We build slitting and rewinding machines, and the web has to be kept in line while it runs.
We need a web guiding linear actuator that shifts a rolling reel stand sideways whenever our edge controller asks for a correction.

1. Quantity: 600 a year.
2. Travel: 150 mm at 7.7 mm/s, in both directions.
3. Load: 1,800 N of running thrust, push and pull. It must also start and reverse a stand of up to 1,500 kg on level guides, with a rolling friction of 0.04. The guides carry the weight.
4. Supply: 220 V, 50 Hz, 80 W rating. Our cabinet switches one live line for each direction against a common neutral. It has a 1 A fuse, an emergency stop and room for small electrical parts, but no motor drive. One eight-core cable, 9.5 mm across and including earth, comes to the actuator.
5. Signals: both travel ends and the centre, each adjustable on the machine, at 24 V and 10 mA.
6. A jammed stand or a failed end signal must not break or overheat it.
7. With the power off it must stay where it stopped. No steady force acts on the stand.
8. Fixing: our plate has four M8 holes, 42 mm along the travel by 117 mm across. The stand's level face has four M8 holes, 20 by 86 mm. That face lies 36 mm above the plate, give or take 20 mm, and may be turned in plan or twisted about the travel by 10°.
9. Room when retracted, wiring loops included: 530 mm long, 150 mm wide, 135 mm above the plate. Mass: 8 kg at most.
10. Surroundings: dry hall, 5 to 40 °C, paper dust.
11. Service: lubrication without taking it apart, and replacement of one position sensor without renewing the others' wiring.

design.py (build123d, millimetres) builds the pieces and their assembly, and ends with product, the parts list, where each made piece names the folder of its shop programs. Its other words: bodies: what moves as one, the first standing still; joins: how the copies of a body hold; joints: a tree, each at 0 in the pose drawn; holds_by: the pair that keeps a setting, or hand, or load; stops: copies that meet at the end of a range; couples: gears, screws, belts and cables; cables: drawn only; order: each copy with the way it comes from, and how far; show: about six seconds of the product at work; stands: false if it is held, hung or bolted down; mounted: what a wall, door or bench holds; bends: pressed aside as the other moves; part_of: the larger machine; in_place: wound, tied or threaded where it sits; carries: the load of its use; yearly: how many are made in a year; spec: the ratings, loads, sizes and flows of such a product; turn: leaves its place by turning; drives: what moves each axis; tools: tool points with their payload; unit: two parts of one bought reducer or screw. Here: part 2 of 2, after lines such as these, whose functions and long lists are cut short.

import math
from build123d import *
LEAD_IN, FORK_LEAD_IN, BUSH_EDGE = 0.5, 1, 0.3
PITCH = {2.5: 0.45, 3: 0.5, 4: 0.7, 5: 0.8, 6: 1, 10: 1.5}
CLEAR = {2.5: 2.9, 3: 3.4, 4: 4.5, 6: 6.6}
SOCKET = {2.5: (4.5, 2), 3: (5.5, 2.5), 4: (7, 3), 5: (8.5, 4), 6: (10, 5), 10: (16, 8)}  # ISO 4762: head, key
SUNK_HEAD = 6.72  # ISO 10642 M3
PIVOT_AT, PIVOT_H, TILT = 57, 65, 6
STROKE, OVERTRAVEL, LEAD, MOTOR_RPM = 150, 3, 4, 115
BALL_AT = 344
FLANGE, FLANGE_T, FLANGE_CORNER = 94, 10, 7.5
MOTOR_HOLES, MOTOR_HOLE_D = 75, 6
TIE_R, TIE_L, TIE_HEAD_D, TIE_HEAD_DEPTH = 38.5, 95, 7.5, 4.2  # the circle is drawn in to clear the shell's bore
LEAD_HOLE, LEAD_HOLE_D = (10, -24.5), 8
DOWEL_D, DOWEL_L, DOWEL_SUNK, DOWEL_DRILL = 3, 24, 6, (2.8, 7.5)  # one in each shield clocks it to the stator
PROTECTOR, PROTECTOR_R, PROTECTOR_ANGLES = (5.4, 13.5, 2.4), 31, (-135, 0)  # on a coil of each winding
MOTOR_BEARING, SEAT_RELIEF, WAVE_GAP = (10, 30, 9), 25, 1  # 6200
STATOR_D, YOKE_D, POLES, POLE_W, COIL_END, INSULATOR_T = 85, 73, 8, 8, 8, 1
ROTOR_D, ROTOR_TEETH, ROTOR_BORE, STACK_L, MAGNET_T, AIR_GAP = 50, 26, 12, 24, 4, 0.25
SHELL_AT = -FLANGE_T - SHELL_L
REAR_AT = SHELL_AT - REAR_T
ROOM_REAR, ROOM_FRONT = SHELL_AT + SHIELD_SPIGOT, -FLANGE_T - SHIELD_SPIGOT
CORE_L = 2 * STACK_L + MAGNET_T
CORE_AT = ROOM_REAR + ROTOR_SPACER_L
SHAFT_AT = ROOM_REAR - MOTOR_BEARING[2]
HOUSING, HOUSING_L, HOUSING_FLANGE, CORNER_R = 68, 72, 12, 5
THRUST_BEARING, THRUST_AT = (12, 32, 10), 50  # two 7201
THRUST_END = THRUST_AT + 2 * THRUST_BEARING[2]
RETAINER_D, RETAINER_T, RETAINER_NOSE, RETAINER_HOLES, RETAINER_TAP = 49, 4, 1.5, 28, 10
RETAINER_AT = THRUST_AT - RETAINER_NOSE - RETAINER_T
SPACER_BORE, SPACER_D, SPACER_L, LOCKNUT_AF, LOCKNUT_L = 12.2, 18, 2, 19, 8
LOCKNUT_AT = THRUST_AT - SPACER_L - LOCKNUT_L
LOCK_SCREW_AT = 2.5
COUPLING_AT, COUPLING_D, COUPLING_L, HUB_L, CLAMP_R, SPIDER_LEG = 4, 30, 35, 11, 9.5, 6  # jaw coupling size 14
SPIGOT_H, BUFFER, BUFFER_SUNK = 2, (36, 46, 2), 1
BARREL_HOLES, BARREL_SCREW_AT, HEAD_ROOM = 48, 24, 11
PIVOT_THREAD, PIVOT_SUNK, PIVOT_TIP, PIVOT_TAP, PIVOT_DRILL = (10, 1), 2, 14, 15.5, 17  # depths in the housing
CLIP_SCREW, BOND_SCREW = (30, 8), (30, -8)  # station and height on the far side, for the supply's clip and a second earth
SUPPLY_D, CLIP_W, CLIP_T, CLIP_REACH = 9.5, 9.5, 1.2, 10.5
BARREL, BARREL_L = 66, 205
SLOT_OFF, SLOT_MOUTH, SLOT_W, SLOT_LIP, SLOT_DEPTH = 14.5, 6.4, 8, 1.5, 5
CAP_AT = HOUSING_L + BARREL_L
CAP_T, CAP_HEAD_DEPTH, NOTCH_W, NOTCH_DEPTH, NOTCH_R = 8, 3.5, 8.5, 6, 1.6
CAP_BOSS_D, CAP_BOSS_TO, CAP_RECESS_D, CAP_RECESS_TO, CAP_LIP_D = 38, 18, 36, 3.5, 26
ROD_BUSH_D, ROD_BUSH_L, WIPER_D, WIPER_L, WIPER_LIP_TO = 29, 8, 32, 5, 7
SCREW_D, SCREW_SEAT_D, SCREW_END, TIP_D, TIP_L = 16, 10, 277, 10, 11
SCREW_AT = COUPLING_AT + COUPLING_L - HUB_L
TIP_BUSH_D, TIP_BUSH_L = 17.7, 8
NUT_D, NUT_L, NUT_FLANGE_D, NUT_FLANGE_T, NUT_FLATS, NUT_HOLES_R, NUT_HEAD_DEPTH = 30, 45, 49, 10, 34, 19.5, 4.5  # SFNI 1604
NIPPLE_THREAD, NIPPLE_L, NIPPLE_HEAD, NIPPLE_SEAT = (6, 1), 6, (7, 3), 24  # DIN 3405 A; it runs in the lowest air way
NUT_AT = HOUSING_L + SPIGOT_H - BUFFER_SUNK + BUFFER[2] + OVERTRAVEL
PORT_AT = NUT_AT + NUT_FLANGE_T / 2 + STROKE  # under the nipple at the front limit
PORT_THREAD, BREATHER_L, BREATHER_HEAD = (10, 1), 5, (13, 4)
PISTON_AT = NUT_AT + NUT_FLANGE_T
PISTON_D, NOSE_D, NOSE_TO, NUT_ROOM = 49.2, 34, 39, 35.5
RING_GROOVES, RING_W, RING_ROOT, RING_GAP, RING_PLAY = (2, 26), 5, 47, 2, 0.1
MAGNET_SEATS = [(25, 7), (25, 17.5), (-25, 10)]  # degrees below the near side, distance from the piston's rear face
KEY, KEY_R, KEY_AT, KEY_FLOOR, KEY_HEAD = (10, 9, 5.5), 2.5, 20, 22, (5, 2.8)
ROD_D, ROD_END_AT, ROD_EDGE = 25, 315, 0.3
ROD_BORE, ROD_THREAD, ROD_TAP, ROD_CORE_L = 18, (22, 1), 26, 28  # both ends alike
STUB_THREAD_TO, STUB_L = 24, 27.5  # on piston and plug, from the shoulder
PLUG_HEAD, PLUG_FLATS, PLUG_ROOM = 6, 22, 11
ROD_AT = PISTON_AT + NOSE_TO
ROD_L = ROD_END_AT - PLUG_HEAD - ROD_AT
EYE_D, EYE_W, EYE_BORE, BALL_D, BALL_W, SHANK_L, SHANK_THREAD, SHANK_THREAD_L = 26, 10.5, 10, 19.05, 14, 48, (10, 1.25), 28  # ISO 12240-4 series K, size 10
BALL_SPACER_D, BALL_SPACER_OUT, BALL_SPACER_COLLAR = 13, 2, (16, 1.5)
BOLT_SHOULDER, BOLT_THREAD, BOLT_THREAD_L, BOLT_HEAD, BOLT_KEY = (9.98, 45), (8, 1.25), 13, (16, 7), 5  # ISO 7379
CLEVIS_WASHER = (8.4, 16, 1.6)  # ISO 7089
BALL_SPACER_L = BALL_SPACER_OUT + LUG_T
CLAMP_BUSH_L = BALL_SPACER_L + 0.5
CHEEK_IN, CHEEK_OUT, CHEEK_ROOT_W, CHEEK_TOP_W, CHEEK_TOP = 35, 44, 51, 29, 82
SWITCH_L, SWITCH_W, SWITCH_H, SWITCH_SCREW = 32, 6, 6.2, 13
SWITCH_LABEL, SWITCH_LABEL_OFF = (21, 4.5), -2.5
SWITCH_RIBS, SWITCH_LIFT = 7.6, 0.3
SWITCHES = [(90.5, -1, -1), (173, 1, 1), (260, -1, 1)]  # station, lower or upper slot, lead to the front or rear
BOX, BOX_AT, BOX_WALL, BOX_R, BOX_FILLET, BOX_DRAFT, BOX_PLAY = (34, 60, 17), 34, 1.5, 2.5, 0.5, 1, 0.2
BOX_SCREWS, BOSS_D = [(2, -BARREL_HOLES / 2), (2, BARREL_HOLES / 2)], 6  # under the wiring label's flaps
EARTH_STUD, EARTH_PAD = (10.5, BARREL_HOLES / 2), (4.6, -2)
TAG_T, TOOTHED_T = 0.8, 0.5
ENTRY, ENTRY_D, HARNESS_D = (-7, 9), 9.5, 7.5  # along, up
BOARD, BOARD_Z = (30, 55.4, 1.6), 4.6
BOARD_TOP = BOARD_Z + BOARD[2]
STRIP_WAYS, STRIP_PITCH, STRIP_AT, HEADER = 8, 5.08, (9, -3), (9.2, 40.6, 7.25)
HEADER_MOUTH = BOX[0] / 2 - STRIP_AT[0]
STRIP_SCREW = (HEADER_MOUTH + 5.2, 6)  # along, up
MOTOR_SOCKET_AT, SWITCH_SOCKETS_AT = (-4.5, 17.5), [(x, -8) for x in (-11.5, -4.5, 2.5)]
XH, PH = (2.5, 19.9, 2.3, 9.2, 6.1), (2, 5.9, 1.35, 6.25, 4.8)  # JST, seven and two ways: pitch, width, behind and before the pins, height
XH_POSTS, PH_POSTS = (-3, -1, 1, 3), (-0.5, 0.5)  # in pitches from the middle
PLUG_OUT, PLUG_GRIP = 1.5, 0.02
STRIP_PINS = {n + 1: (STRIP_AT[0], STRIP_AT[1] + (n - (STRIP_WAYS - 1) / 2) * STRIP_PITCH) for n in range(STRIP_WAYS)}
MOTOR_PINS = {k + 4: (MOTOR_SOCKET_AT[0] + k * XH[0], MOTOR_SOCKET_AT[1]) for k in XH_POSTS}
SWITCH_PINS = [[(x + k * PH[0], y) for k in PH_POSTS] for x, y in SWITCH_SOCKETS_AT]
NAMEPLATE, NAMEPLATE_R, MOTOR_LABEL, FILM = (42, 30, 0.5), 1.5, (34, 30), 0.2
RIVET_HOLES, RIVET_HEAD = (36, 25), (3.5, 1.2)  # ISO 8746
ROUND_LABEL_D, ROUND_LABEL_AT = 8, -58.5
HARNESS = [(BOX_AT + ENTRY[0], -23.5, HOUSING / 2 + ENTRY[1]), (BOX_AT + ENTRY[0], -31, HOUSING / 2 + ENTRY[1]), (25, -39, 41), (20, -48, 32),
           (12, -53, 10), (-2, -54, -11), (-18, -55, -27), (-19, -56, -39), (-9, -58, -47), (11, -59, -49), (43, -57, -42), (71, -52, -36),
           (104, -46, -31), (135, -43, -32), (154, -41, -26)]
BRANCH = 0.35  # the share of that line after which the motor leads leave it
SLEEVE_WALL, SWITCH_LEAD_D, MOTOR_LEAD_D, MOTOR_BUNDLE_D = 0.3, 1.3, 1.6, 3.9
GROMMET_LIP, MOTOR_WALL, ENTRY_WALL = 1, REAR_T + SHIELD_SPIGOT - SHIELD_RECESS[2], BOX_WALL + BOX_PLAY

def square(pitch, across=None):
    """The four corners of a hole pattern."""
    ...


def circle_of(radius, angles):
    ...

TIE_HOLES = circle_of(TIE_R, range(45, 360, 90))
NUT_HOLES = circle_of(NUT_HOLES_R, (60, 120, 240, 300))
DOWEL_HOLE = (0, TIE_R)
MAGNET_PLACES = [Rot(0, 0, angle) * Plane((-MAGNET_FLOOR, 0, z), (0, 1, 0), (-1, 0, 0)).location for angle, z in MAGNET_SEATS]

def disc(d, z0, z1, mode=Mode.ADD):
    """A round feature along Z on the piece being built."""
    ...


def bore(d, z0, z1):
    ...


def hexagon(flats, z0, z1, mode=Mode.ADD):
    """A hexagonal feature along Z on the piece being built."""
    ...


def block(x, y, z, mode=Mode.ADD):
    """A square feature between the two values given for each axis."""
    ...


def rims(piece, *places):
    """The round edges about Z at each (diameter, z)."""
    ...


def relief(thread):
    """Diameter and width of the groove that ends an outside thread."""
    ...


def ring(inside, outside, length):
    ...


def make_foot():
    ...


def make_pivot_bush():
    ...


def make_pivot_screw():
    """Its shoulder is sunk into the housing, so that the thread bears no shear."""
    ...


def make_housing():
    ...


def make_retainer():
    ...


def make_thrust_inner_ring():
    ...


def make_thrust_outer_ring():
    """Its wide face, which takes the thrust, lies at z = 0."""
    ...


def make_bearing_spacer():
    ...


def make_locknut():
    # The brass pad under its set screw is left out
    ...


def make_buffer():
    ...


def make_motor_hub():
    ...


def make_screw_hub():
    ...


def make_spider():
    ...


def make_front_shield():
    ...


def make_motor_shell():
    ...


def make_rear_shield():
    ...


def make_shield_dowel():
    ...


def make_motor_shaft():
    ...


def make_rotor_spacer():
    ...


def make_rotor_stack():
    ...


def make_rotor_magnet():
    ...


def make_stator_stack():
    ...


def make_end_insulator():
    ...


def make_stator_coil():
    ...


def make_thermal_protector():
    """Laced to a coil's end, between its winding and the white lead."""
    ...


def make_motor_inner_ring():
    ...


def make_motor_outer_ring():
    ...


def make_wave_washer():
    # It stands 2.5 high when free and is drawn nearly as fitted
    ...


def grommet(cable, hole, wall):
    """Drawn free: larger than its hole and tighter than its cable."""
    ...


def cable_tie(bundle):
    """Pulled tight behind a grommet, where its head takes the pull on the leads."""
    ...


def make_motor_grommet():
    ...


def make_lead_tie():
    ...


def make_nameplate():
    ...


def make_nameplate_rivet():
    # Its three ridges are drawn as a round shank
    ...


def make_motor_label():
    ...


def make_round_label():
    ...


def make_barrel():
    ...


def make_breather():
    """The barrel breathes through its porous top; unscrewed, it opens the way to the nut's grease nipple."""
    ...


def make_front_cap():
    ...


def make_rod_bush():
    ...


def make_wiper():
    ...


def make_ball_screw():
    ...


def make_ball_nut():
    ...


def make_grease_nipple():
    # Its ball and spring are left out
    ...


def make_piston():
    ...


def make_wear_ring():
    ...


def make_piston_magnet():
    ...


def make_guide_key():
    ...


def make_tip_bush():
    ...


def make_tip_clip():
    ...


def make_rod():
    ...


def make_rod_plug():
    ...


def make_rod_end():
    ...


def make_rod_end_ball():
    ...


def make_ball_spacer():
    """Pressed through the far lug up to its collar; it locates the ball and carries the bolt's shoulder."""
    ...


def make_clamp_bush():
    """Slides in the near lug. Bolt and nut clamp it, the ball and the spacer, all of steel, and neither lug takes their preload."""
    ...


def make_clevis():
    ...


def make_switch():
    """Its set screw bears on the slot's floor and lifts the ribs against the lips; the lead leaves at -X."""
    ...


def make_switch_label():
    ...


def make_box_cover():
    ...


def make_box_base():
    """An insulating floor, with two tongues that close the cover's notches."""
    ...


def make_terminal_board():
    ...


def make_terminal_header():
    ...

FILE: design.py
def make_terminal_plug():
    _, width, height = HEADER
    half, top, front = width / 2 - 0.2, 11, HEADER_MOUTH + 9.5
    with BuildPart() as p:
        with BuildSketch(Plane.XZ):
            Polygon((HEADER_MOUTH, 0), (front, 0), (front, top - 3), (front - 1.5, top), (HEADER_MOUTH + 2.5, top),
                    (HEADER_MOUTH + 2.5, top - 2), (HEADER_MOUTH, top - 2), align=None)
        extrude(amount=half, both=True)
        block((1.5, HEADER_MOUTH), (0.8 - width / 2, width / 2 - 0.8), (0.8 - PLUG_GRIP, height - 0.8 + PLUG_GRIP))
        with GridLocations(0, STRIP_PITCH, 1, STRIP_WAYS):
            block((front - 5, front), (-1.3, 1.3), (1.5, 5), Mode.SUBTRACT)
            with Locations((STRIP_SCREW[0], 0)):
                bore(2.8, STRIP_SCREW[1], STRIP_SCREW[1] + 3.5)
                bore(2.4, STRIP_SCREW[1], top)  # the narrower mouth keeps the screw captive
        with GridLocations(0, STRIP_PITCH, 1, STRIP_WAYS - 1):
            block((HEADER_MOUTH, HEADER_MOUTH + 3.3), (-0.8, 0.8), (top - 3.5, top), Mode.SUBTRACT)  # between the latches
    return p.part


def make_terminal_screw():
    with BuildPart() as p:
        disc(2.8, 0, 3.5)
        block((-2, 2), (-0.25, 0.25), (2.7, 3.5), Mode.SUBTRACT)
    return p.part


def wire_socket(size, posts):
    """A side-entry header whose mouth faces -Y."""
    pitch, width, behind, before, height = size
    with BuildPart() as p:
        block((-width / 2, width / 2), (-before, behind), (0, height))
        block((0.8 - width / 2, width / 2 - 0.8), (-before, -2), (0.6, height - 0.8), Mode.SUBTRACT)
        block((-width / 5, width / 5), (-before, -2), (1, height), Mode.SUBTRACT)  # keyway
        with Locations(*[(k * pitch, 0) for k in posts]):
            disc(0.6, -3.2, 0)
    return p.part


def wire_plug(size):
    _, width, _, before, height = size
    with BuildPart() as p:
        block((0.8 - width / 2, width / 2 - 0.8), (-before - PLUG_OUT, -2), (0.6 - PLUG_GRIP, height - 0.8 + PLUG_GRIP))
        block((-width / 5, width / 5), (-before - PLUG_OUT, -2), (1, height))  # key
    return p.part


def make_motor_socket():
    return wire_socket(XH, XH_POSTS)


def make_motor_plug():
    return wire_plug(XH)


def make_switch_socket():
    return wire_socket(PH, PH_POSTS)


def make_switch_plug():
    return wire_plug(PH)


def make_box_grommet():
    # It is slit to go round the finished harness; the slit is pressed shut and left out
    return grommet(HARNESS_D, ENTRY_D, ENTRY_WALL)


def make_harness_tie():
    return cable_tie(HARNESS_D)


def make_supply_clip():
    """Anchors the machine's cable to the housing, so that no pull or swing reaches the terminals."""
    with BuildPart() as p:
        block((-CLIP_REACH, 4), (-CLIP_W / 2, CLIP_W / 2), (0, 2 * CLIP_T))
        with Locations(Location((-CLIP_REACH, 0, SUPPLY_D / 2 + CLIP_T), (90, 0, 0))):
            disc(SUPPLY_D + 2 * CLIP_T, -CLIP_W / 2, CLIP_W / 2)
            bore(SUPPLY_D, -CLIP_W / 2, CLIP_W / 2)
        bore(CLEAR[4], 0, 2 * CLIP_T)
    return p.part


def make_earth_tag():
    with BuildPart() as p:
        disc(8, 0, TAG_T)
        block((-2, 2), (-5, 0), (0, TAG_T))
        block((-2, 2), (-5, TAG_T - 5), (0, 13))
        bore(4.3, 0, TAG_T)
    return p.part


def make_toothed_washer():
    """Bites through the anodising, and locks the earth screw."""
    with BuildPart() as p:
        with BuildSketch():
            Circle(4)
            Circle(4.3 / 2, mode=Mode.SUBTRACT)
            with PolarLocations(4, 8):
                Rectangle(1.8, 1, mode=Mode.SUBTRACT)
        extrude(amount=TOOTHED_T)
    return p.part


def make_wiring_label():
    # A flap without glue lifts over each screw
    with BuildSketch() as slit:
        Circle(3.6)
        Circle(3.5, mode=Mode.SUBTRACT)
        with Locations((-4, 0)):
            Rectangle(2, 4, mode=Mode.SUBTRACT)
    with BuildPart() as p:
        with BuildSketch():
            Rectangle(BOX[0] - 6, BOX[1] - 3.5)
            with Locations(*BOX_SCREWS):
                add(slit.sketch, mode=Mode.SUBTRACT)
        extrude(amount=FILM)
    return p.part


def harness_line():
    return Edge.make_spline([Vector(p) for p in HARNESS], tangents=[Vector(0, -1, 0), Vector(1, 0, 1).normalized()], scale=False)


def harness_sections(share=1):
    """Planes across the harness, about 5 apart and without twist, over that share of its length."""
    line, side, planes = harness_line(), Vector(1, 0, 0), []
    steps = round(line.length * share / 5)
    for k in range(steps + 1):
        along = line % (share * k / steps)
        side = (side - along * side.dot(along)).normalized()
        planes.append(Plane(line @ (share * k / steps), side, along))
    return planes


def make_sleeve():
    # Spiral wrap, wound on after the plugs are crimped. Its closed turns are drawn as a tube, open where the motor leads join
    with BuildPart() as p:
        for radius, mode in ((HARNESS_D / 2, Mode.ADD), (HARNESS_D / 2 - SLEEVE_WALL, Mode.SUBTRACT)):
            with BuildSketch(*harness_sections()):
                Circle(radius)
            loft(mode=mode)
        x, y, z = harness_line() @ BRANCH
        block((x - 12, x - 0.5), (y - 6, y + 6), (z - 17, z - 1), Mode.SUBTRACT)
    return p.part


# Standard fasteners
def socket_screw(d, length, head=None, key=None):
    """head: its outline (radius, height) from the shank up; ISO 4762 if left out."""
    head = head or [(d / 2, 0), (SOCKET[d][0] / 2, 0), (SOCKET[d][0] / 2, 0.9 * d), (SOCKET[d][0] / 2 - 0.1 * d, d)]
    key, top = key or SOCKET[d][1], head[-1][1]
    with BuildPart() as p:
        with BuildSketch(Plane.XZ):
            Polygon((0, -length), (0.4 * d, -length), (d / 2, 0.1 * d - length), *head, (0, top), align=None)
        revolve(axis=Axis.Z)
        with BuildSketch(Plane.XY.offset(top)):
            RegularPolygon(key / 2, 6, major_radius=False)
        extrude(amount=-0.6 * key, mode=Mode.SUBTRACT)
    return p.part


def hex_nut(d, flats, height):
    with BuildPart() as p:
        disc(1.16 * flats, 0, height)
        chamfer(p.edges().filter_by(GeomType.CIRCLE), 0.07 * flats)
        with BuildSketch():
            RegularPolygon(flats / 2, 6, major_radius=False)
        extrude(amount=height, mode=Mode.INTERSECT)
        bore(d, 0, height)
    return p.part


def make_tie_screw():
    return socket_screw(4, TIE_L)


def make_motor_screw():
    return socket_screw(5, 20)


def make_motor_washer():
    return ring(5.3, 9, 1)


def make_barrel_screw():
    return socket_screw(6, 60)


def make_retainer_screw():
    return socket_screw(4, 12)


def make_flange_screw():
    return socket_screw(4, 12)


def make_clamp_screw():
    return socket_screw(3, 12)


def make_key_screw():
    return socket_screw(2.5, 8)


def make_earth_screw():
    return socket_screw(4, 8)


def make_clip_screw():
    return socket_screw(4, 10)


def make_cap_screw():
    return socket_screw(6, 16, [(3, 0), (5.25, 0), (5.25, 0.5), (4.75, 1.3), (3.7, 2.4), (2.4, 3.3)], 4)


def make_box_screw():
    return socket_screw(3, 22, [(1.5, 1.5 - SUNK_HEAD / 2), (SUNK_HEAD / 2, 0)], 2)


def make_switch_screw():
    return socket_screw(3, 6, [(1.5, 0)], 1.5)


def make_lock_screw():
    return socket_screw(3, 4, [(1.5, 0)], 1.5)


def make_clevis_bolt():
    """Its ground shoulder passes through the ball and both lugs, and ends just short of the washer."""
    (shoulder, length), (head, height), (neck, width) = BOLT_SHOULDER, BOLT_HEAD, relief(BOLT_THREAD)
    tip = -length - BOLT_THREAD_L
    with BuildPart() as p:
        disc(head, 0, height)
        disc(shoulder, -length, 0)
        disc(neck, tip, 0)
        disc(BOLT_THREAD[0], tip, -length - width)
        chamfer(rims(p, (head, height), (shoulder, -length), (BOLT_THREAD[0], tip)), LEAD_IN)
        hexagon(BOLT_KEY, height - 4, height, Mode.SUBTRACT)
    return p.part


def make_clevis_washer():
    return ring(*CLEVIS_WASHER)


def make_clevis_nut():
    with BuildPart() as p:
        add(hex_nut(BOLT_THREAD[0], 13, 6.8))
        disc(12.2, 6.8, 9.2)
        chamfer(rims(p, (12.2, 9.2)), 0.9)
        bore(BOLT_THREAD[0], 0, 9.2)
    return p.part


def make_jam_nut():
    return hex_nut(10, 16, 5)


# Places
CYLINDER = Pos(0, 0, PIVOT_H) * Rot(0, -TILT, 0) * Pos(-PIVOT_AT, 0, 0)  # station, across, up
IN_BOX = CYLINDER * Pos(BOX_AT, 0, HOUSING / 2)
OVER, UPRIGHT, DOWNWARD = Rot(0, 180, 0), Rot(-90, 0, 0), Rot(90, 0, 0)
NEAR, FAR = Rot(90, 0, 0), Rot(-90, 0, 0)


def at(station, x=0, y=0):
    return CYLINDER * Plane.YZ.location * Pos(x, y, station)


def spot(x, y, z, frame=CYLINDER):
    return list((frame * Pos(x, y, z)).position)


def way(x, y, z):
    return list((Rot(0, -TILT, 0) * Pos(x, y, z)).position)


FRONT, REAR, UP, DOWN = way(1, 0, 0), way(-1, 0, 0), way(0, 0, 1), way(0, 0, -1)
BALL = Pos(*spot(BALL_AT, 0, 0))
HUBS = [at(COUPLING_AT), at(COUPLING_AT + COUPLING_L) * OVER]
SWITCH_PLACES = [CYLINDER * Pos(x, SLOT_DEPTH - SWITCH_LIFT - BARREL / 2, slot * SLOT_OFF) * NEAR * Rot(0, 0, 90 - 90 * lead) for x, slot, lead in SWITCHES]
MOTOR_BEARINGS_AT = (SHAFT_AT, ROOM_FRONT)
THRUST_PLACES = [at(THRUST_AT), at(THRUST_END) * OVER]  # face to face: the outer rings' wide faces bear on retainer and housing
CLIP_PLACE, BOND_PLACE = [CYLINDER * Pos(station, HOUSING / 2, height) * FAR for station, height in (CLIP_SCREW, BOND_SCREW)]
STUD_PLACE = IN_BOX * Pos(*EARTH_STUD)
ON_COLLAR = BALL * FAR * Pos(0, 0, BALL_W / 2 + BALL_SPACER_L + BALL_SPACER_COLLAR[1])


def copies(piece, places):
    return [place * piece for place in places]


if __name__ == "__main__":
    assembly = Compound(children=[
        Location() * make_foot(),  # Foot-1
        *copies(make_pivot_bush(), [Pos(0, 0, PIVOT_H) * side * Pos(0, 0, CHEEK_IN) for side in (NEAR, FAR)]),  # Pivot bush
        *copies(make_pivot_screw(), [Pos(0, 0, PIVOT_H) * side * Pos(0, 0, HOUSING / 2) for side in (NEAR, FAR)]),  # Pivot screw
        at(0) * make_housing(),  # Housing-1
        *copies(make_thrust_outer_ring(), THRUST_PLACES),  # Thrust outer ring
        *copies(make_thrust_inner_ring(), THRUST_PLACES),  # Thrust inner ring
        at(RETAINER_AT) * make_retainer(),  # Retainer-1
        *copies(make_retainer_screw(), [at(RETAINER_AT, *hole) * OVER for hole in square(RETAINER_HOLES)]),  # Retainer screw
        at(THRUST_AT - SPACER_L) * make_bearing_spacer(),  # Bearing spacer-1
        at(LOCKNUT_AT) * make_locknut(),  # Locknut-1
        at(LOCKNUT_AT + LOCK_SCREW_AT, 0, THRUST_BEARING[0] / 2 + 4) * UPRIGHT * make_lock_screw(),  # Lock screw-1
        HUBS[0] * make_motor_hub(),  # Motor hub-1
        HUBS[1] * make_screw_hub(),  # Screw hub-1
        at(COUPLING_AT + HUB_L) * make_spider(),  # Spider-1
        *copies(make_clamp_screw(), [hub * Pos(CLAMP_R, 4, HUB_L / 2) * UPRIGHT for hub in HUBS]),  # Clamp screw
        at(0) * make_front_shield(),  # Front shield-1
        at(SHELL_AT) * make_motor_shell(),  # Motor shell-1
        at(REAR_AT) * make_rear_shield(),  # Rear shield-1
        *copies(make_shield_dowel(), [at(ROOM_REAR - DOWEL_SUNK, *DOWEL_HOLE), at(ROOM_FRONT + DOWEL_SUNK, *DOWEL_HOLE) * OVER]),  # Shield dowel
        *copies(make_tie_screw(), [at(REAR_AT + TIE_HEAD_DEPTH, *hole) * OVER for hole in TIE_HOLES]),  # Tie screw
        at(CORE_AT) * make_stator_stack(),  # Stator stack-1
        *copies(make_end_insulator(), [at(CORE_AT - INSULATOR_T), at(CORE_AT + CORE_L)]),  # End insulator
        *copies(make_stator_coil(), [at(CORE_AT) * Rot(0, 0, k * 360 / POLES) for k in range(POLES)]),  # Stator coil
        *copies(make_thermal_protector(), [at(CORE_AT - COIL_END) * Rot(0, 0, a) * Pos(PROTECTOR_R, 0) * OVER for a in PROTECTOR_ANGLES]),  # Thermal protector
        at(0) * make_motor_shaft(),  # Motor shaft-1
        *copies(make_rotor_stack(), [at(CORE_AT), at(CORE_AT + STACK_L + MAGNET_T) * Rot(0, 0, 180 / ROTOR_TEETH)]),  # Rotor stack
        at(CORE_AT + STACK_L) * make_rotor_magnet(),  # Rotor magnet-1
        *copies(make_rotor_spacer(), [at(ROOM_REAR), at(CORE_AT + CORE_L)]),  # Rotor spacer
        *copies(make_motor_outer_ring(), map(at, MOTOR_BEARINGS_AT)),  # Motor outer ring
        *copies(make_motor_inner_ring(), map(at, MOTOR_BEARINGS_AT)),  # Motor inner ring
        at(SHAFT_AT - WAVE_GAP) * make_wave_washer(),  # Wave washer-1
        at(REAR_AT, *LEAD_HOLE) * make_motor_grommet(),  # Motor grommet-1
        at(REAR_AT + MOTOR_WALL + GROMMET_LIP, *LEAD_HOLE) * make_lead_tie(),  # Lead tie-1
        at(REAR_AT) * OVER * make_nameplate(),  # Nameplate-1
        *copies(make_nameplate_rivet(), [at(REAR_AT - NAMEPLATE[2], *hole) * OVER for hole in square(*RIVET_HOLES)]),  # Nameplate rivet
        at(SHELL_AT) * make_motor_label(),  # Motor label-1
        at(ROUND_LABEL_AT) * make_round_label(),  # Round label-1
        *copies(make_motor_washer(), [at(-FLANGE_T, *hole) * OVER for hole in square(MOTOR_HOLES)]),  # Motor washer
        *copies(make_motor_screw(), [at(-FLANGE_T - 1, *hole) * OVER for hole in square(MOTOR_HOLES)]),  # Motor screw
        at(HOUSING_L) * make_barrel(),  # Barrel-1
        at(PORT_AT, 0, -BARREL / 2) * DOWNWARD * make_breather(),  # Breather-1
        *copies(make_barrel_screw(), [at(BARREL_SCREW_AT, *hole) * OVER for hole in square(BARREL_HOLES)]),  # Barrel screw
        at(CAP_AT) * make_front_cap(),  # Front cap-1
        *copies(make_cap_screw(), [at(CAP_AT + CAP_T - CAP_HEAD_DEPTH, *hole) for hole in square(BARREL_HOLES)]),  # Cap screw
        at(CAP_AT + CAP_RECESS_TO) * make_rod_bush(),  # Rod bush-1
        at(CAP_AT + CAP_BOSS_TO - WIPER_L) * make_wiper(),  # Wiper-1
        *copies(make_buffer(), [at(HOUSING_L + SPIGOT_H - BUFFER_SUNK), at(CAP_AT - SPIGOT_H + BUFFER_SUNK) * OVER]),  # Buffer
        at(0) * make_ball_screw(),  # Ball screw-1
        at(SCREW_END) * make_tip_bush(),  # Tip bush-1
        at(SCREW_END + TIP_BUSH_L) * make_tip_clip(),  # Tip clip-1
        at(NUT_AT) * make_ball_nut(),  # Ball nut-1
        at(NUT_AT + NUT_FLANGE_T / 2, 0, -NIPPLE_SEAT) * DOWNWARD * make_grease_nipple(),  # Grease nipple-1
        *copies(make_flange_screw(), [at(NUT_AT + NUT_HEAD_DEPTH, *hole) * OVER for hole in NUT_HOLES]),  # Flange screw
        at(PISTON_AT) * make_piston(),  # Piston-1
        *copies(make_wear_ring(), [at(PISTON_AT + z + RING_PLAY / 2) * Rot(0, 0, 45) for z in RING_GROOVES]),  # Wear ring
        *copies(make_piston_magnet(), [at(PISTON_AT) * place for place in MAGNET_PLACES]),  # Piston magnet
        at(PISTON_AT + KEY_AT, 0, KEY_FLOOR) * UPRIGHT * make_guide_key(),  # Guide key-1
        at(PISTON_AT + KEY_AT, 0, KEY_FLOOR + KEY[2] - KEY_HEAD[1]) * UPRIGHT * make_key_screw(),  # Key screw-1
        at(ROD_AT) * make_rod(),  # Rod-1
        at(ROD_END_AT - PLUG_HEAD) * make_rod_plug(),  # Rod plug-1
        at(ROD_END_AT) * make_jam_nut(),  # Jam nut-1
        at(BALL_AT) * make_rod_end(),  # Rod end-1
        BALL * NEAR * make_rod_end_ball(),  # Rod end ball-1
        BALL * FAR * Pos(0, 0, BALL_W / 2) * make_ball_spacer(),  # Ball spacer-1
        BALL * NEAR * Pos(0, 0, BALL_W / 2) * make_clamp_bush(),  # Clamp bush-1
        BALL * make_clevis(),  # Clevis-1
        BALL * NEAR * Pos(0, 0, BALL_W / 2 + CLAMP_BUSH_L) * make_clevis_bolt(),  # Clevis bolt-1
        ON_COLLAR * make_clevis_washer(),  # Clevis washer-1
        ON_COLLAR * Pos(0, 0, CLEVIS_WASHER[2]) * make_clevis_nut(),  # Clevis nut-1
        *copies(make_switch(), SWITCH_PLACES),  # Switch
        *copies(make_switch_label(), [place * Pos(SWITCH_LABEL_OFF, 0, SWITCH_H) for place in SWITCH_PLACES]),  # Switch label
        *copies(make_switch_screw(), [place * Pos(SWITCH_SCREW, 0, 6 - SWITCH_LIFT) for place in SWITCH_PLACES]),  # Switch screw
        IN_BOX * make_box_base(),  # Box base-1
        IN_BOX * Pos(0, 0, BOARD_Z) * make_terminal_board(),  # Terminal board-1
        IN_BOX * Pos(*STRIP_AT, BOARD_TOP) * make_terminal_header(),  # Terminal header-1
        IN_BOX * Pos(*STRIP_AT, BOARD_TOP) * make_terminal_plug(),  # Terminal plug-1
        *copies(make_terminal_screw(), [IN_BOX * Pos(x + STRIP_SCREW[0], y, BOARD_TOP + STRIP_SCREW[1]) for x, y in STRIP_PINS.values()]),  # Terminal screw
        IN_BOX * Pos(*MOTOR_SOCKET_AT, BOARD_TOP) * make_motor_socket(),  # Motor socket-1
        IN_BOX * Pos(*MOTOR_SOCKET_AT, BOARD_TOP) * make_motor_plug(),  # Motor plug-1
        *copies(make_switch_socket(), [IN_BOX * Pos(x, y, BOARD_TOP) for x, y in SWITCH_SOCKETS_AT]),  # Switch socket
        *copies(make_switch_plug(), [IN_BOX * Pos(x, y, BOARD_TOP) for x, y in SWITCH_SOCKETS_AT]),  # Switch plug
        *copies(make_toothed_washer(), [STUD_PLACE, STUD_PLACE * Pos(0, 0, TOOTHED_T + TAG_T), BOND_PLACE, BOND_PLACE * Pos(0, 0, TOOTHED_T)]),  # Toothed washer
        STUD_PLACE * Pos(0, 0, TOOTHED_T) * make_earth_tag(),  # Earth tag-1
        *copies(make_earth_screw(), [STUD_PLACE * Pos(0, 0, 2 * TOOTHED_T + TAG_T), BOND_PLACE * Pos(0, 0, 2 * TOOTHED_T)]),  # Earth screw
        CLIP_PLACE * make_supply_clip(),  # Supply clip-1
        CLIP_PLACE * Pos(0, 0, 2 * CLIP_T) * make_clip_screw(),  # Clip screw-1
        IN_BOX * Pos(ENTRY[0], -BOX[1] / 2, ENTRY[1]) * FAR * make_box_grommet(),  # Box grommet-1
        IN_BOX * Pos(ENTRY[0], ENTRY_WALL + GROMMET_LIP - BOX[1] / 2, ENTRY[1]) * FAR * make_harness_tie(),  # Harness tie-1
        IN_BOX * make_box_cover(),  # Box cover-1
        *copies(make_box_screw(), [IN_BOX * Pos(x, y, BOX[2]) for x, y in BOX_SCREWS]),  # Box screw
        IN_BOX * Pos(0, 0, BOX[2]) * make_wiring_label(),  # Wiring label-1
        CYLINDER * make_sleeve(),  # Sleeve-1
    ])


def each(name, count):
    return [f"{name}-{k + 1}" for k in range(count)]


def made(folder, material, finish, **more):
    return {"folder": folder, "material": material, "finish": finish, **more}


def bought(name, material, finish, grams, **more):
    return {"bought": name, "material": material, "finish": finish, "grams": grams, **more}


def thread(male, size, z0, z1, x=0):
    return {"male": male, "d": size[0], "pitch": size[1], "from": [x, 0, z0], "to": [x, 0, z1]}


def cross_thread(x, y0, y1, z, d=3):
    return {"male": False, "d": d, "pitch": PITCH[d], "from": [x, y0, z], "to": [x, y1, z]}


def put(what, side=None, travel=None):
    step = {"put": [what] if isinstance(what, str) else what}
    return {**step, "from": side, "travel": travel} if side else step


def tie(what):
    return {"put": [what], "in_place": "tied"}


def cable(d, colour, points, start=None, end=None):
    """A cable on the cylinder through (station, across, up), leaving along start and arriving along end."""
    points = [Vector(p) for p in points]
    legs = [(b - a) / (b - a).length ** 2 for a, b in zip(points, points[1:])]
    ways = [Vector(start) if start else legs[0], *[a + b for a, b in zip(legs, legs[1:])], Vector(end) if end else legs[-1]]
    return {"d": d, "finish": colour + " plastic", "through": [["cylinder", spot(*p), way(*w.normalized())] for p, w in zip(points, ways)]}


def in_harness(radius, angle, share):
    """Points of one lead that lies at this radius and angle in the bundle, over that share of the harness."""
    (place,) = circle_of(radius, [angle])
    return [plane.from_local_coords(place) for plane in harness_sections(share)]


def in_box(x, y, z):
    return BOX_AT + x, y, HOUSING / 2 + z


def switch_lead(switch, angle, apart, run):
    """The two cores of a switch's twin lead, which lie side by side along apart."""
    station, slot, lead = SWITCHES[switch]
    cores = []
    for (x, y), side in zip(SWITCH_PINS[switch], (-1, 1)):
        plug = in_box(x, y - PH[3] - PLUG_OUT, BOARD_TOP + PH[4] / 2)
        outside = [Vector(p) + Vector(apart) * side * SWITCH_LEAD_D / 2 for p in (*run, (station - lead * SWITCH_L / 2, -BARREL / 2, slot * SLOT_OFF))]
        cores.append(cable(SWITCH_LEAD_D, "white", [plug, *in_harness(SWITCH_LEAD_D, angle + 30 * side, 1), *outside], (0, -1, 0), (lead, 0, 0)))
    return cores


def motor_lead(colour, pin, angle, corner, run):
    """From the plug over the switch sockets into the harness. A red lead ends on its winding, a white one on its protector."""
    x, y = MOTOR_PINS[pin][0], MOTOR_SOCKET_AT[1] - XH[3] - PLUG_OUT
    bundle = in_harness(2.45, angle, BRANCH)
    shift, high = bundle[0].X - BOX_AT - x, BOARD_TOP + PH[4] + (2.8 if pin == 7 else 1.2)
    inside = [in_box(x, y, BOARD_TOP + XH[4] / 2), in_box(x + 0.35 * shift, -5, high), in_box(x + 0.8 * shift, -15, high)]
    hole = [middle + side * MOTOR_LEAD_D / 2 for middle, side in zip(LEAD_HOLE, corner)]
    motor = [(REAR_AT - 9, hole[0] - 3, hole[1]), (REAR_AT - 2, *hole), (REAR_AT, *hole), (REAR_AT + MOTOR_WALL, *hole), (ROOM_REAR - 1, *hole)]
    if colour == "red":
        ends = [(1.3, ROTOR_D / 2 + 4, 8)]  # past the coils' ends, radius, degrees from the lead hole
    else:
        ends = [(-1.8, PROTECTOR_R - 2.5, 12), (-PROTECTOR[2] / 2, PROTECTOR_R, 35), (-PROTECTOR[2] / 2, PROTECTOR_R + 0.7, 55)]
    motor += [(CORE_AT - COIL_END + z, *circle_of(r, [sum(PROTECTOR_ANGLES) / 2 + a * corner[0]])[0]) for z, r, a in ends]
    return cable(MOTOR_LEAD_D, colour, [*inside, *bundle, *run, *motor], (0, -1, 0))

CABLES = [
    *switch_lead(0, 210, (0, 1, 0), [(157, -42, -18), (148, -39, -10.5), (128, -35, -13)]),
    *switch_lead(1, 90, (0, 1, 0), [(159, -44, -15), (154, -42, -2), (150, -38, 8)]),
    *switch_lead(2, 330, (0, 1, 0), [(162, -39, -18), (174, -37, -14), (211, -36, -14)]),
    motor_lead("red", 1, 150, (-1, 1), [(-21, -59, -38), (-25, -57, -48), (-40, -47, -50), (-62, -42, -49), (-85, -29, -45), (-101, -28, -40), (-114, -17, -29)]),
    motor_lead("red", 7, 90, (1, 1), [(-23, -58, -37), (-27, -55, -45), (-42, -45, -45), (-62, -39, -44), (-85, -31, -43), (-101, -27, -42), (-116, -17, -32)]),
    motor_lead("white", 3, 30, (-1, -1), [(-24, -54, -36), (-28, -50, -45), (-42, -37, -45), (-60, -29, -42), (-85, -25, -45), (-101, -24, -44), (-114, -15, -33)]),
    motor_lead("white", 5, -30, (1, -1), [(-23, -52, -38), (-27, -48, -47), (-42, -35, -47), (-60, -27, -44), (-85, -23, -46), (-101, -22, -45), (-116, -15, -36)]),
    cable(MOTOR_LEAD_D, "green", [in_box(*EARTH_PAD, BOARD_TOP), in_box(EARTH_PAD[0] + 0.6, EARTH_PAD[1] + 1.8, 10.6), in_box(6.5, 6, 13), in_box(6.5, 15, 12.8),
                                  in_box(EARTH_STUD[0] - 2, EARTH_STUD[1] - 4.5, 12)], (0, 0, 1)),
]

ALUMINIUM, FREE_STEEL, ACETAL, BRONZE = "aluminium 6061-T6", "free-cutting steel 11SMnPb30", "acetal (POM)", "sintered bronze"
BLACK, ANODISED, DARK = "#141416 paint", "black anodised", "blackened steel"
STATOR = "wound stator of a frameless synchronous motor, 90TDY115, 220 V 80 W 115 rpm 1.8 N m, with two 120 C thermal protectors"
ROTOR = "rotor set 50 x 52 for a 90TDY115, two 26-tooth stacks and a magnet"
BALL_SCREW = f"ball screw 1604 C7, {SCREW_END + TIP_L - SCREW_AT} long, ends machined, with flanged nut SFNI 1604"
ROD_END = "rod end POS10, M10x1.25 male"
THRUST = "angular contact ball bearing 7201 B 2RS DF, 12 x 32 x 10, of a pair matched face to face for light preload"
MOTOR_BEARINGS = "deep groove ball bearing 6200 2Z C3, 10 x 30 x 9"
STRIP = "screw terminal plug MC 1,5/8-ST-5,08, 8-pole, 320 V 8 A: mains inlet with earth, and switch signals"
PIVOT_HOLES = [{"male": False, "d": PIVOT_THREAD[0], "pitch": PIVOT_THREAD[1], "from": [side * (HOUSING / 2 - PIVOT_SUNK), 0, PIVOT_AT],
                "to": [side * (HOUSING / 2 - PIVOT_TAP), 0, PIVOT_AT]} for side in (1, -1)]
HUB_THREAD = [cross_thread(CLAMP_R, -0.5, -10, HUB_L / 2)]
ROTOR_SET = [*each("Rotor stack", 2), "Rotor magnet-1"]
STRIP_SET = ["Terminal plug-1", *each("Terminal screw", STRIP_WAYS)]
STATOR_SET = ["Stator stack-1", *each("End insulator", 2), *each("Stator coil", POLES), *each("Thermal protector", 2)]

product = {
    "name": "Web guiding linear actuator",
    "yearly": 600,
    "part_of": "slitting and rewinding machine",
    "stands": False,
    "mounted": ["Foot-1"],
    "pieces": {
        "Foot": made("foot", "aluminium A356", BLACK),
        "Pivot bush": made("pivot_bush", BRONZE, "bronze"),
        "Pivot screw": made("pivot_screw", "steel C45", DARK, threads=[thread(True, PIVOT_THREAD, -PIVOT_TIP, -PIVOT_SUNK - relief(PIVOT_THREAD)[1])]),
        "Housing": made("housing", ALUMINIUM, ANODISED, threads=PIVOT_HOLES),
        "Retainer": made("retainer", "steel C45", DARK),
        "Bearing spacer": made("bearing_spacer", FREE_STEEL, DARK),
        "Front shield": made("front_shield", ALUMINIUM, "aluminium"),
        "Motor shell": made("motor_shell", "mild steel S235", "#0f78b0 paint"),
        "Rear shield": made("rear_shield", ALUMINIUM, "aluminium"),
        "Motor shaft": made("motor_shaft", "stainless steel 303", "stainless steel"),
        "Rotor spacer": made("rotor_spacer", ALUMINIUM, "aluminium"),
        "Nameplate": made("nameplate", "aluminium 5052-H32", "aluminium"),
        "Barrel": made("barrel", "aluminium 6063-T6", "aluminium"),
        "Front cap": made("front_cap", ALUMINIUM, ANODISED),
        "Rod bush": made("rod_bush", BRONZE, "bronze"),
        "Tip bush": made("tip_bush", ACETAL, "white plastic"),
        "Piston": made("piston", ALUMINIUM, "aluminium", threads=[thread(True, ROD_THREAD, NOSE_TO + relief(ROD_THREAD)[1], NOSE_TO + STUB_THREAD_TO)]),
        "Wear ring": made("wear_ring", ACETAL, "#e8dcb0 plastic", flexible=True),
        "Guide key": made("guide_key", ACETAL, "white plastic"),
        "Rod": made("rod", "steel C45", "chrome", threads=[thread(False, ROD_THREAD, 0, ROD_TAP), thread(False, ROD_THREAD, ROD_L - ROD_TAP, ROD_L)]),
        "Rod plug": made("rod_plug", FREE_STEEL, "zinc steel", threads=[thread(True, ROD_THREAD, -STUB_THREAD_TO, -relief(ROD_THREAD)[1]), thread(False, SHANK_THREAD, PLUG_ROOM - STUB_L, PLUG_HEAD)]),
        "Ball spacer": made("ball_spacer", FREE_STEEL, DARK),
        "Clamp bush": made("clamp_bush", FREE_STEEL, DARK),
        "Clevis": made("clevis", ALUMINIUM, ANODISED),
        "Box cover": made("box_cover", "PC V0", "black plastic"),
        "Box base": made("box_base", "PC V0", "black plastic"),
        "Terminal board": made("terminal_board", "FR4", "green plastic"),
        "Stator stack": bought(STATOR, "steel", "steel", 860),
        "End insulator": bought(STATOR, "PA6", "white plastic", 2),
        "Stator coil": bought(STATOR, "copper", "copper", 50),
        "Thermal protector": bought(STATOR, "PBT-GF30", "white plastic", 0.5),
        "Rotor stack": bought(ROTOR, "steel", "steel", 305),
        "Rotor magnet": bought(ROTOR, "steel", "nickel", 42),
        "Motor outer ring": bought(MOTOR_BEARINGS, "steel", "steel", 23),
        "Motor inner ring": bought(MOTOR_BEARINGS, "steel", "steel", 9),
        "Shield dowel": {"bought": f"ISO2338 {DOWEL_D}x{DOWEL_L}"},
        "Wave washer": bought("wave washer 29 x 24 x 0.3 for a 6200, free height 2.5", "spring steel", DARK, 0.5, flexible=True),
        "Motor grommet": bought("grommet 3.5 x 8, for a 6 mm wall", "rubber", "black rubber", 0.4),
        "Lead tie": bought("cable tie 2.5 x 60, trimmed", "PA6", "white plastic", 0.1),
        "Motor label": bought("adhesive film label 35 x 30", "PET", "white plastic", 0.3),
        "Round label": bought("adhesive film label, round 8", "PET", "white plastic", 0.02),
        "Switch label": bought("adhesive film label 21 x 4.5", "PET", "white plastic", 0.03),
        "Nameplate rivet": bought("round head grooved pin ISO 8746 2 x 4", "steel", "nickel", 0.15),
        "Thrust outer ring": bought(THRUST, "steel", "steel", 26),
        "Thrust inner ring": bought(THRUST, "steel", "steel", 11),
        "Locknut": bought("bearing locknut M12x1, 19 across flats", "steel", DARK, 12, threads=[thread(False, (12, 1), 0, LOCKNUT_L), cross_thread(0, 6, LOCKNUT_AF / 2, LOCK_SCREW_AT)]),
        "Motor hub": bought("jaw coupling clamp hub size 14, bore 9 with flat", "aluminium", "aluminium", 23, threads=HUB_THREAD),
        "Screw hub": bought("jaw coupling clamp hub size 14, bore 10 with flat", "aluminium", "aluminium", 23, threads=HUB_THREAD),
        "Spider": bought("jaw coupling spider size 14, 92 Shore A, 7.5 N m", "TPU", "red plastic", 4),
        "Ball screw": bought(BALL_SCREW, "steel", "steel", 325, threads=[thread(True, (12, 1), LOCKNUT_AT - 0.5, THRUST_AT - 0.5)]),
        "Ball nut": bought(BALL_SCREW, "steel", "steel", 210, threads=[cross_thread(0, -NIPPLE_SEAT, NIPPLE_L + 2 - NIPPLE_SEAT, NUT_FLANGE_T / 2, NIPPLE_THREAD[0])]),
        "Grease nipple": bought("funnel grease nipple DIN 3405 A M6", "steel", "zinc steel", 1.8, threads=[thread(True, NIPPLE_THREAD, -NIPPLE_L, 0)]),
        "Breather": bought("flat breather M10x1 with a sintered bronze filter", "brass", "brass", 6, threads=[thread(True, PORT_THREAD, -BREATHER_L, 0)]),
        "Piston magnet": bought("NdFeB block magnet N40H 10 x 6 x 5, magnetised along the 6", "steel", "nickel", 2.2),
        "Buffer": bought("polyurethane buffer ring 46 x 36 x 2", "TPU", "#a8442a rubber", 2),
        "Wiper": bought("press-in polyurethane rod wiper in a steel case, 25 x 32 x 5/7", "TPU", "black rubber", 4),
        "Rod end": bought(ROD_END, "steel", "zinc steel", 40, threads=[thread(True, SHANK_THREAD, -SHANK_L, SHANK_THREAD_L - SHANK_L)]),
        "Rod end ball": bought(ROD_END, "steel", "chrome", 17),
        "Switch": bought("magnetic reed switch for a T-slot, 24 V 100 mA, closes at 5 mT, twin lead", "PA6", "black plastic", 3, threads=[thread(False, (3, PITCH[3]), 0, SWITCH_H, SWITCH_SCREW)]),
        "Terminal header": bought("terminal header MC 1,5/8-G-5,08, 320 V 8 A", "PA6", "#5fbf8f plastic", 3),
        "Terminal plug": bought(STRIP, "PA6", "#5fbf8f plastic", 5.5),
        "Terminal screw": bought(STRIP, "brass", "nickel", 0.17),
        "Motor socket": bought("connector JST S7B-XH-A, supplied with posts 2, 4 and 6 omitted, 250 V 3 A", "PA6", "white plastic", 1),
        "Motor plug": bought("connector housing JST XHP-7", "PA6", "white plastic", 0.6),
        "Switch socket": bought("connector JST S2B-PH-K", "PA6", "white plastic", 0.2),
        "Switch plug": bought("connector housing JST PHR-2", "PA6", "white plastic", 0.1),
        "Earth tag": bought("earth ring terminal M4, angled", "brass", "tin", 0.7),
        "Box grommet": bought("slit grommet 7.3 x 9.5, for a 1.6 mm wall", "rubber", "black rubber", 0.3),
        "Harness tie": bought("cable tie 2.5 x 100, trimmed", "PA6", "white plastic", 0.15),
        "Toothed washer": bought("toothed lock washer DIN 6797 A 4.3", "spring steel", "zinc steel", 0.1),
        "Wiring label": bought("adhesive film label 56.5 x 28", "PET", "white plastic", 0.3),
        "Sleeve": bought("translucent spiral cable wrap 7.5", "LDPE", "clear", 2.3, flexible=True),
        "Supply clip": bought("cable clamp, P-clip 9.5 for an M4 screw", "PA6", "black plastic", 0.8),
        "Tie screw": {"bought": f"ISO4762 M4x{TIE_L}", "finish": "zinc steel"},
        "Motor screw": {"bought": "ISO4762 M5x20", "finish": DARK},
        "Motor washer": bought("ribbed lock washer VS 5, 9 x 5.3 x 1", "spring steel", DARK, 0.3),
        "Barrel screw": {"bought": "ISO4762 M6x60", "finish": DARK},
        "Cap screw": {"bought": "ISO7380 M6x16", "finish": DARK},
        "Retainer screw": {"bought": "ISO4762 M4x12", "finish": DARK},
        "Flange screw": {"bought": "ISO4762 M4x12", "finish": DARK},
        "Clamp screw": {"bought": "ISO4762 M3x12", "finish": DARK},
        "Key screw": {"bought": "ISO4762 M2.5x8"},
        "Earth screw": {"bought": "ISO4762 M4x8"},
        "Clip screw": {"bought": "ISO4762 M4x10", "finish": DARK},
        "Box screw": {"bought": "ISO10642 M3x22"},
        "Switch screw": {"bought": "ISO4026 M3x6", "finish": DARK},
        "Lock screw": {"bought": "ISO4026 M3x4"},
        "Tip clip": {"bought": "DIN6799 8"},
        "Jam nut": {"bought": "ISO4035 M10x1.25"},
        "Clevis bolt": bought("shoulder screw ISO 7379 10 x 45, M8", "steel", DARK, 42,
                              threads=[thread(True, BOLT_THREAD, -BOLT_SHOULDER[1] - BOLT_THREAD_L, -BOLT_SHOULDER[1] - relief(BOLT_THREAD)[1])]),
        "Clevis washer": {"bought": "ISO7089 M8", "finish": DARK},
        "Clevis nut": {"bought": "ISO7040 M8", "finish": DARK},
    },
    "bodies": {
        "foot": ["Foot-1", *each("Pivot bush", 2)],
        "cylinder": ["Housing-1", *each("Pivot screw", 2), *each("Thrust outer ring", 2), "Retainer-1", *each("Retainer screw", 4),
                     "Front shield-1", "Motor shell-1", "Rear shield-1", *each("Tie screw", 4), *STATOR_SET, *each("Motor outer ring", 2),
                     "Wave washer-1", "Motor grommet-1", "Lead tie-1", "Nameplate-1", "Motor label-1", *each("Motor washer", 4), *each("Motor screw", 4),
                     *each("Shield dowel", 2), *each("Nameplate rivet", 4), "Round label-1", *each("Switch label", 3), "Supply clip-1", "Clip screw-1",
                     "Barrel-1", "Breather-1", *each("Barrel screw", 4), "Front cap-1", *each("Cap screw", 4), "Rod bush-1", "Wiper-1", *each("Buffer", 2),
                     *each("Switch", 3), *each("Switch screw", 3), "Box base-1", "Terminal board-1", "Terminal header-1", *STRIP_SET,
                     "Motor socket-1", "Motor plug-1", *each("Switch socket", 3), *each("Switch plug", 3),
                     "Earth tag-1", *each("Toothed washer", 4), *each("Earth screw", 2),
                     "Box grommet-1", "Harness tie-1", "Box cover-1", *each("Box screw", 2), "Wiring label-1", "Sleeve-1"],
        "spindle": ["Motor shaft-1", *ROTOR_SET, *each("Rotor spacer", 2), *each("Motor inner ring", 2), "Motor hub-1", "Spider-1", "Screw hub-1",
                    *each("Clamp screw", 2), "Ball screw-1", *each("Thrust inner ring", 2), "Bearing spacer-1", "Locknut-1", "Lock screw-1",
                    "Tip bush-1", "Tip clip-1"],  # the tip bush is free to turn on its journal
        "rod": ["Ball nut-1", *each("Flange screw", 4), "Piston-1", *each("Wear ring", 2), *each("Piston magnet", 3), "Guide key-1", "Key screw-1",
                "Grease nipple-1", "Rod-1", "Rod plug-1", "Jam nut-1", "Rod end-1"],
        "clevis": ["Clevis-1", "Rod end ball-1", "Ball spacer-1", "Clamp bush-1", "Clevis bolt-1", "Clevis washer-1", "Clevis nut-1"],
    },
    # Screw, nut, key and bore take lithium grease NLGI 2; the nut is regreased at the front limit, through the breather's hole.
    # The rod's and the pivots' bushes are oil-filled, and the ball bearings are greased for life.
    # Medium threadlocker holds both ends of the rod, and the pivot, retainer, flange, key, barrel, cap and tie screws;
    # they stay threads that a tool undoes, and aren't listed as glued
    "joins": [
        *[[bush, "Foot-1", "press"] for bush in each("Pivot bush", 2)],
        ["Stator stack-1", "Motor shell-1", "glue"],
        *[[part, "Motor shaft-1", "glue"] for part in ROTOR_SET],
        *[[race, "Motor shaft-1", "press"] for race in each("Motor inner ring", 2)],
        ["Motor hub-1", "Motor shaft-1", "clamp"],
        ["Screw hub-1", "Ball screw-1", "clamp"],
        ["Rod bush-1", "Front cap-1", "press"],
        ["Wiper-1", "Front cap-1", "press"],
        ["Buffer-1", "Housing-1", "glue"],
        ["Buffer-2", "Front cap-1", "glue"],
        ["Shield dowel-1", "Rear shield-1", "press"],
        ["Shield dowel-2", "Front shield-1", "press"],
        *[[rivet, "Rear shield-1", "press"] for rivet in each("Nameplate rivet", 4)],
        *[[magnet, "Piston-1", "glue"] for magnet in each("Piston magnet", 3)],
        ["Ball spacer-1", "Clevis-1", "press"],
        *[[label, switch, "glue"] for label, switch in zip(each("Switch label", 3), each("Switch", 3))],
        ["Round label-1", "Motor shell-1", "glue"],
        ["Motor label-1", "Motor shell-1", "glue"],
        ["Wiring label-1", "Box cover-1", "glue"],
        *[[socket, "Terminal board-1", "solder"] for socket in ("Terminal header-1", "Motor socket-1", *each("Switch socket", 3))],
        ["Motor grommet-1", "Rear shield-1", "press"],
        ["Sleeve-1", "Box grommet-1", "press"],
        ["Harness tie-1", "Sleeve-1", "tie"],
        ["Lead tie-1", "Motor grommet-1", "tie"],  # it is tied round the four leads and only bears on the grommet
        # The plugs latch in their sockets and come out by hand
        ["Terminal plug-1", "Terminal header-1", "press"],
        ["Motor plug-1", "Motor socket-1", "press"],
        *[[plug, socket, "press"] for plug, socket in zip(each("Switch plug", 3), each("Switch socket", 3))],
    ],
    "joints": [
        # The trunnion and the rod end follow the reel stand that the clevis is bolted to, a few degrees about level.
        # Unbolted, the cylinder swings from the motor's leads on the mounting plane to the barrel on the foot's base.
        {"name": "trunnion", "type": "hinge", "on": "foot", "moves": "cylinder", "at": [0, 0, PIVOT_H], "axis": [0, 1, 0], "range": [-1, 31], "holds_by": "load"},
        {"name": "stroke", "type": "slide", "on": "cylinder", "moves": "rod", "at": spot(PISTON_AT, 0, 0), "axis": FRONT, "range": [-OVERTRAVEL, STROKE + OVERTRAVEL]},
        {"name": "screw", "type": "hinge", "on": "cylinder", "moves": "spindle", "at": spot(THRUST_AT, 0, 0), "axis": FRONT},
        {"name": "rod end", "type": "ball", "on": "rod", "moves": "clevis", "at": spot(BALL_AT, 0, 0), "axis": [0, 1, 0],
         "range": {"tilt": [-12, 12], "lean": [-12, 12], "turn": [-20, 12]}, "holds_by": "load"},
    ],
    "stops": [
        {"joint": "stroke", "at": -OVERTRAVEL, "between": ["Ball nut-1", "Buffer-1"]},
        {"joint": "stroke", "at": STROKE + OVERTRAVEL, "between": ["Piston-1", "Buffer-2"]},
    ],
    "bends": [["Sleeve-1", "Foot-1"]],  # the foot's base lifts the hanging harness when the rod dips far
    "couples": [{"follows": "screw", "drive": "stroke", "ratio": -360 / LEAD, "between": ["Ball screw-1", "Ball nut-1"], "unit": True}],
    # Thrust: 1.0 N m starting, 1.8 in step and 2.2 at most, less 0.2 of drag, through the 4 mm lead at 90%: 1130, 2260 and 2830 N.
    # The rating is a running thrust; from rest, and at each reversal, the rod moves off against 1130 N at most.
    # There is no brake and no encoder: the rod works level, and drag and the motor's detent keep it where it stops.
    "drives": [{"joint": "stroke", "by": ["Stator stack-1", "Rotor stack-1"], "rated": 1800, "peak": 2830, "speed": round(MOTOR_RPM * LEAD / 60, 1), "brake": False}],
    # The payload is a reel stand that rolls on its own guides, at a friction of 0.04. At the motor it is 0.62 N m with the drag, and
    # 6100 g cm2: within the 1.0 N m and 9000 g cm2 that the motor pulls into step when it is switched straight on to the mains.
    # The rod pushes that mass and bears none of its weight
    "tools": [{"on": "Clevis-1", "at": spot(BALL_AT, 0, 0), "payload_kg": 1500}],
    "carries": [{"on": ["Clevis-1"], "newtons": 1800, "way": REAR}],
    # Mains rail: 220 V 50 Hz 0.4 A from the cabinet, behind its 1 A fuse, emergency stop and interlocked direction relays; the 3 uF
    #   capacitor and the 560 ohm resistor, which sheds nearly half of the 80 W, are there too. The cable is held by the supply clip.
    #   Ways 6 (out) and 8 (in) -> motor socket -> red lead -> winding -> its thermal protector -> white lead -> way 7 (neutral).
    #   The direction leads are 311 V apart, so neutral lies between them on strip and socket: neighbours are 5 mm and 220 V apart.
    # Earth: way 5, between mains and signals -> green wire -> its own M4 screw in the housing -> bare faces and screws -> motor and barrel.
    #   The machine's bonding wire goes between the washers of the second earth screw, outside, and stays on when the plug is pulled.
    # Signal rail: 24 V, 10 mA an input, from the controller. Way 1 (common), 2 (rear limit), 3 (centre), 4 (front limit) -> a socket,
    #   plug and twin lead for each reed switch, which is slid along its slot to set the trip point. A limit drops its direction's relay.
    # All leads have 300/500 V insulation, since they share a sleeve. A twin lead is drawn as two cores without a jacket
    "cables": CABLES,
    "order": [
        {"group": "rotor", "steps": [
            put("Motor shaft-1"), put(ROTOR_SET, REAR, 90), put("Rotor spacer-1", REAR, 30), put("Rotor spacer-2", FRONT, 60),
            put(["Motor inner ring-1", "Motor outer ring-1"], REAR, 20), put(["Motor inner ring-2", "Motor outer ring-2"], FRONT, 50)]},
        {"group": "stator", "steps": [put("Motor shell-1"), put(STATOR_SET, REAR, 90), put(["Motor label-1", "Round label-1"], UP, 20)]},
        {"group": "flange", "steps": [put("Front shield-1"), put("Shield dowel-2", REAR, 15)]},
        {"group": "motor", "steps": [  # the rotor goes in unmagnetised, and is magnetised in the closed motor
            put("Rear shield-1"), put("Shield dowel-1", FRONT, 15), put("Nameplate-1", REAR, 10), put(each("Nameplate rivet", 4), REAR, 10),
            put("Motor grommet-1", REAR, 15), tie("Lead tie-1"), put("Wave washer-1", FRONT, 20), put("@stator", FRONT, 30),
            put("@rotor", FRONT, 110), put("@flange", FRONT, 70), put(each("Tie screw", 4), REAR, 110),
            put("Motor hub-1", FRONT, 35), put("Clamp screw-1", UP, 30), put("Spider-1", FRONT, 25)]},
        {"group": "piston", "steps": [  # the split rings are sprung over the lands
            put("Piston-1"), *[put(f"Piston magnet-{k + 1}", way(0, *circle_of(-1, [angle])[0]), 15) for k, (angle, _) in enumerate(MAGNET_SEATS)],
            put("Wear ring-1", REAR, 15), put("Wear ring-2", FRONT, 50), put("Guide key-1", UP, 15), put("Key screw-1", UP, 20)]},
        {"group": "plunger", "steps": [
            put(["Ball screw-1", "Ball nut-1"]), put("Grease nipple-1", DOWN, 15), put("@piston", FRONT, 210), put(each("Flange screw", 4), REAR, 30),
            put("Tip bush-1", FRONT, 20), put("Tip clip-1", [0, -1, 0], 20)]},
        {"group": "cap", "steps": [put("Front cap-1"), put("Rod bush-1", REAR, 25), put("Wiper-1", FRONT, 15), put("Buffer-2", REAR, 10)]},
        {"group": "board", "steps": [
            put("Terminal board-1"), put(["Terminal header-1", "Motor socket-1", *each("Switch socket", 3)], UP, 15)]},
        {"group": "cylinder", "steps": [
            put("Housing-1"), put(["Thrust inner ring-2", "Thrust outer ring-2"], REAR, 80), put(["Thrust inner ring-1", "Thrust outer ring-1"], REAR, 70),
            # the retainer stands clear of the housing; its screws take 1.2 N m, crosswise
            put("Retainer-1", REAR, 60), put(each("Retainer screw", 4), REAR, 70), put("Buffer-1", FRONT, 10), put("@plunger", FRONT, 60),
            # a key in the screw's tip holds it while the locknut takes 10 N m; the rod goes on afterwards
            put("Bearing spacer-1", REAR, 60), put("Locknut-1", REAR, 60), put("Lock screw-1", UP, 45), put("Screw hub-1", REAR, 50),
            put("Clamp screw-2", UP, 60), put("Rod-1", FRONT, 180), put("Rod plug-1", FRONT, 35),
            put("Barrel-1", FRONT, 250), put("Breather-1", DOWN, 15), put(each("Barrel screw", 4), REAR, 95), put("@cap", FRONT, 45),
            put(each("Cap screw", 4), FRONT, 40), put("@motor", REAR, 40), put(each("Motor washer", 4), REAR, 110), put(each("Motor screw", 4), REAR, 120),
            put(["Switch-1", "Switch-2"], FRONT, 220), put("Switch-3", FRONT, 50), put(each("Switch screw", 3), [0, -1, 0], 15),
            put(each("Switch label", 3), [0, -1, 0], 10), put("Supply clip-1", [0, 1, 0], 20), put("Clip screw-1", [0, 1, 0], 25),
            put("Toothed washer-3", [0, 1, 0], 20), put("Toothed washer-4", [0, 1, 0], 20), put("Earth screw-2", [0, 1, 0], 25),
            put("Toothed washer-1", UP, 20), put("Earth tag-1", UP, 20), put("Toothed washer-2", UP, 20), put("Earth screw-1", UP, 25),
            put("Box base-1", UP, 20), put("@board", UP, 20), {"put": each("Switch plug", 3), "path": [[0, -4.5, 0], way(0, 0, 20)]},
            {"put": ["Motor plug-1"], "path": [[0, -7.5, 0], way(0, 0, 20)]},
            put("Box grommet-1", UP, 20), {"put": ["Sleeve-1"], "in_place": "wound"}, tie("Harness tie-1"),
            put("Box cover-1", UP, 25), put(each("Box screw", 2), UP, 30), put("Wiring label-1", UP, 10),
            put(STRIP_SET, FRONT, 15)]},
        {"group": "eye", "steps": [put(["Rod end-1", "Rod end ball-1"]), put("Jam nut-1", REAR, 35)]},
        {"group": "fork", "steps": [put("Clevis-1"), put("Ball spacer-1", [0, 1, 0], 25)]},
        put("Foot-1"), put("Pivot bush-1", [0, 1, 0], 15), put("Pivot bush-2", [0, -1, 0], 15), put("@cylinder", [0, 0, 1], 90),
        put("Pivot screw-1", [0, -1, 0], 30), put("Pivot screw-2", [0, 1, 0], 30), put("@eye", FRONT, 30), put("@fork", [0, 0, -1], 40),
        put("Clamp bush-1", [0, -1, 0], 25), put("Clevis bolt-1", [0, -1, 0], 65),
        put("Clevis washer-1", [0, 1, 0], 20), put("Clevis nut-1", [0, 1, 0], 20),  # 12 N m
    ],
    "show": [
        {"move": {"trunnion": TILT, "rod end.turn": -TILT}, "seconds": 0.7},
        {"move": {"stroke": STROKE}, "seconds": 1.6, "steady": True},
        {"move": {"stroke": STROKE / 2}, "seconds": 0.8, "steady": True},
        {"move": {"stroke": STROKE / 2 + 25}, "seconds": 0.4},
        {"move": {"stroke": STROKE / 2 - 25}, "seconds": 0.7},
        {"move": {"stroke": STROKE / 2}, "seconds": 0.4},
        {"move": {"stroke": 0}, "seconds": 0.8, "steady": True},
        {"move": {"trunnion": 0, "rod end.turn": 0}, "seconds": 0.6},
    ],
    "spec": {
        "grams": 7000,
        "volts": 220, "watts": 80,
        "loads": [{"on": "Clevis-1", "newtons": 2830, "way": FRONT, "at": spot(BALL_AT, 0, 0)}],  # the drive's peak, on a jammed stand
    },
}
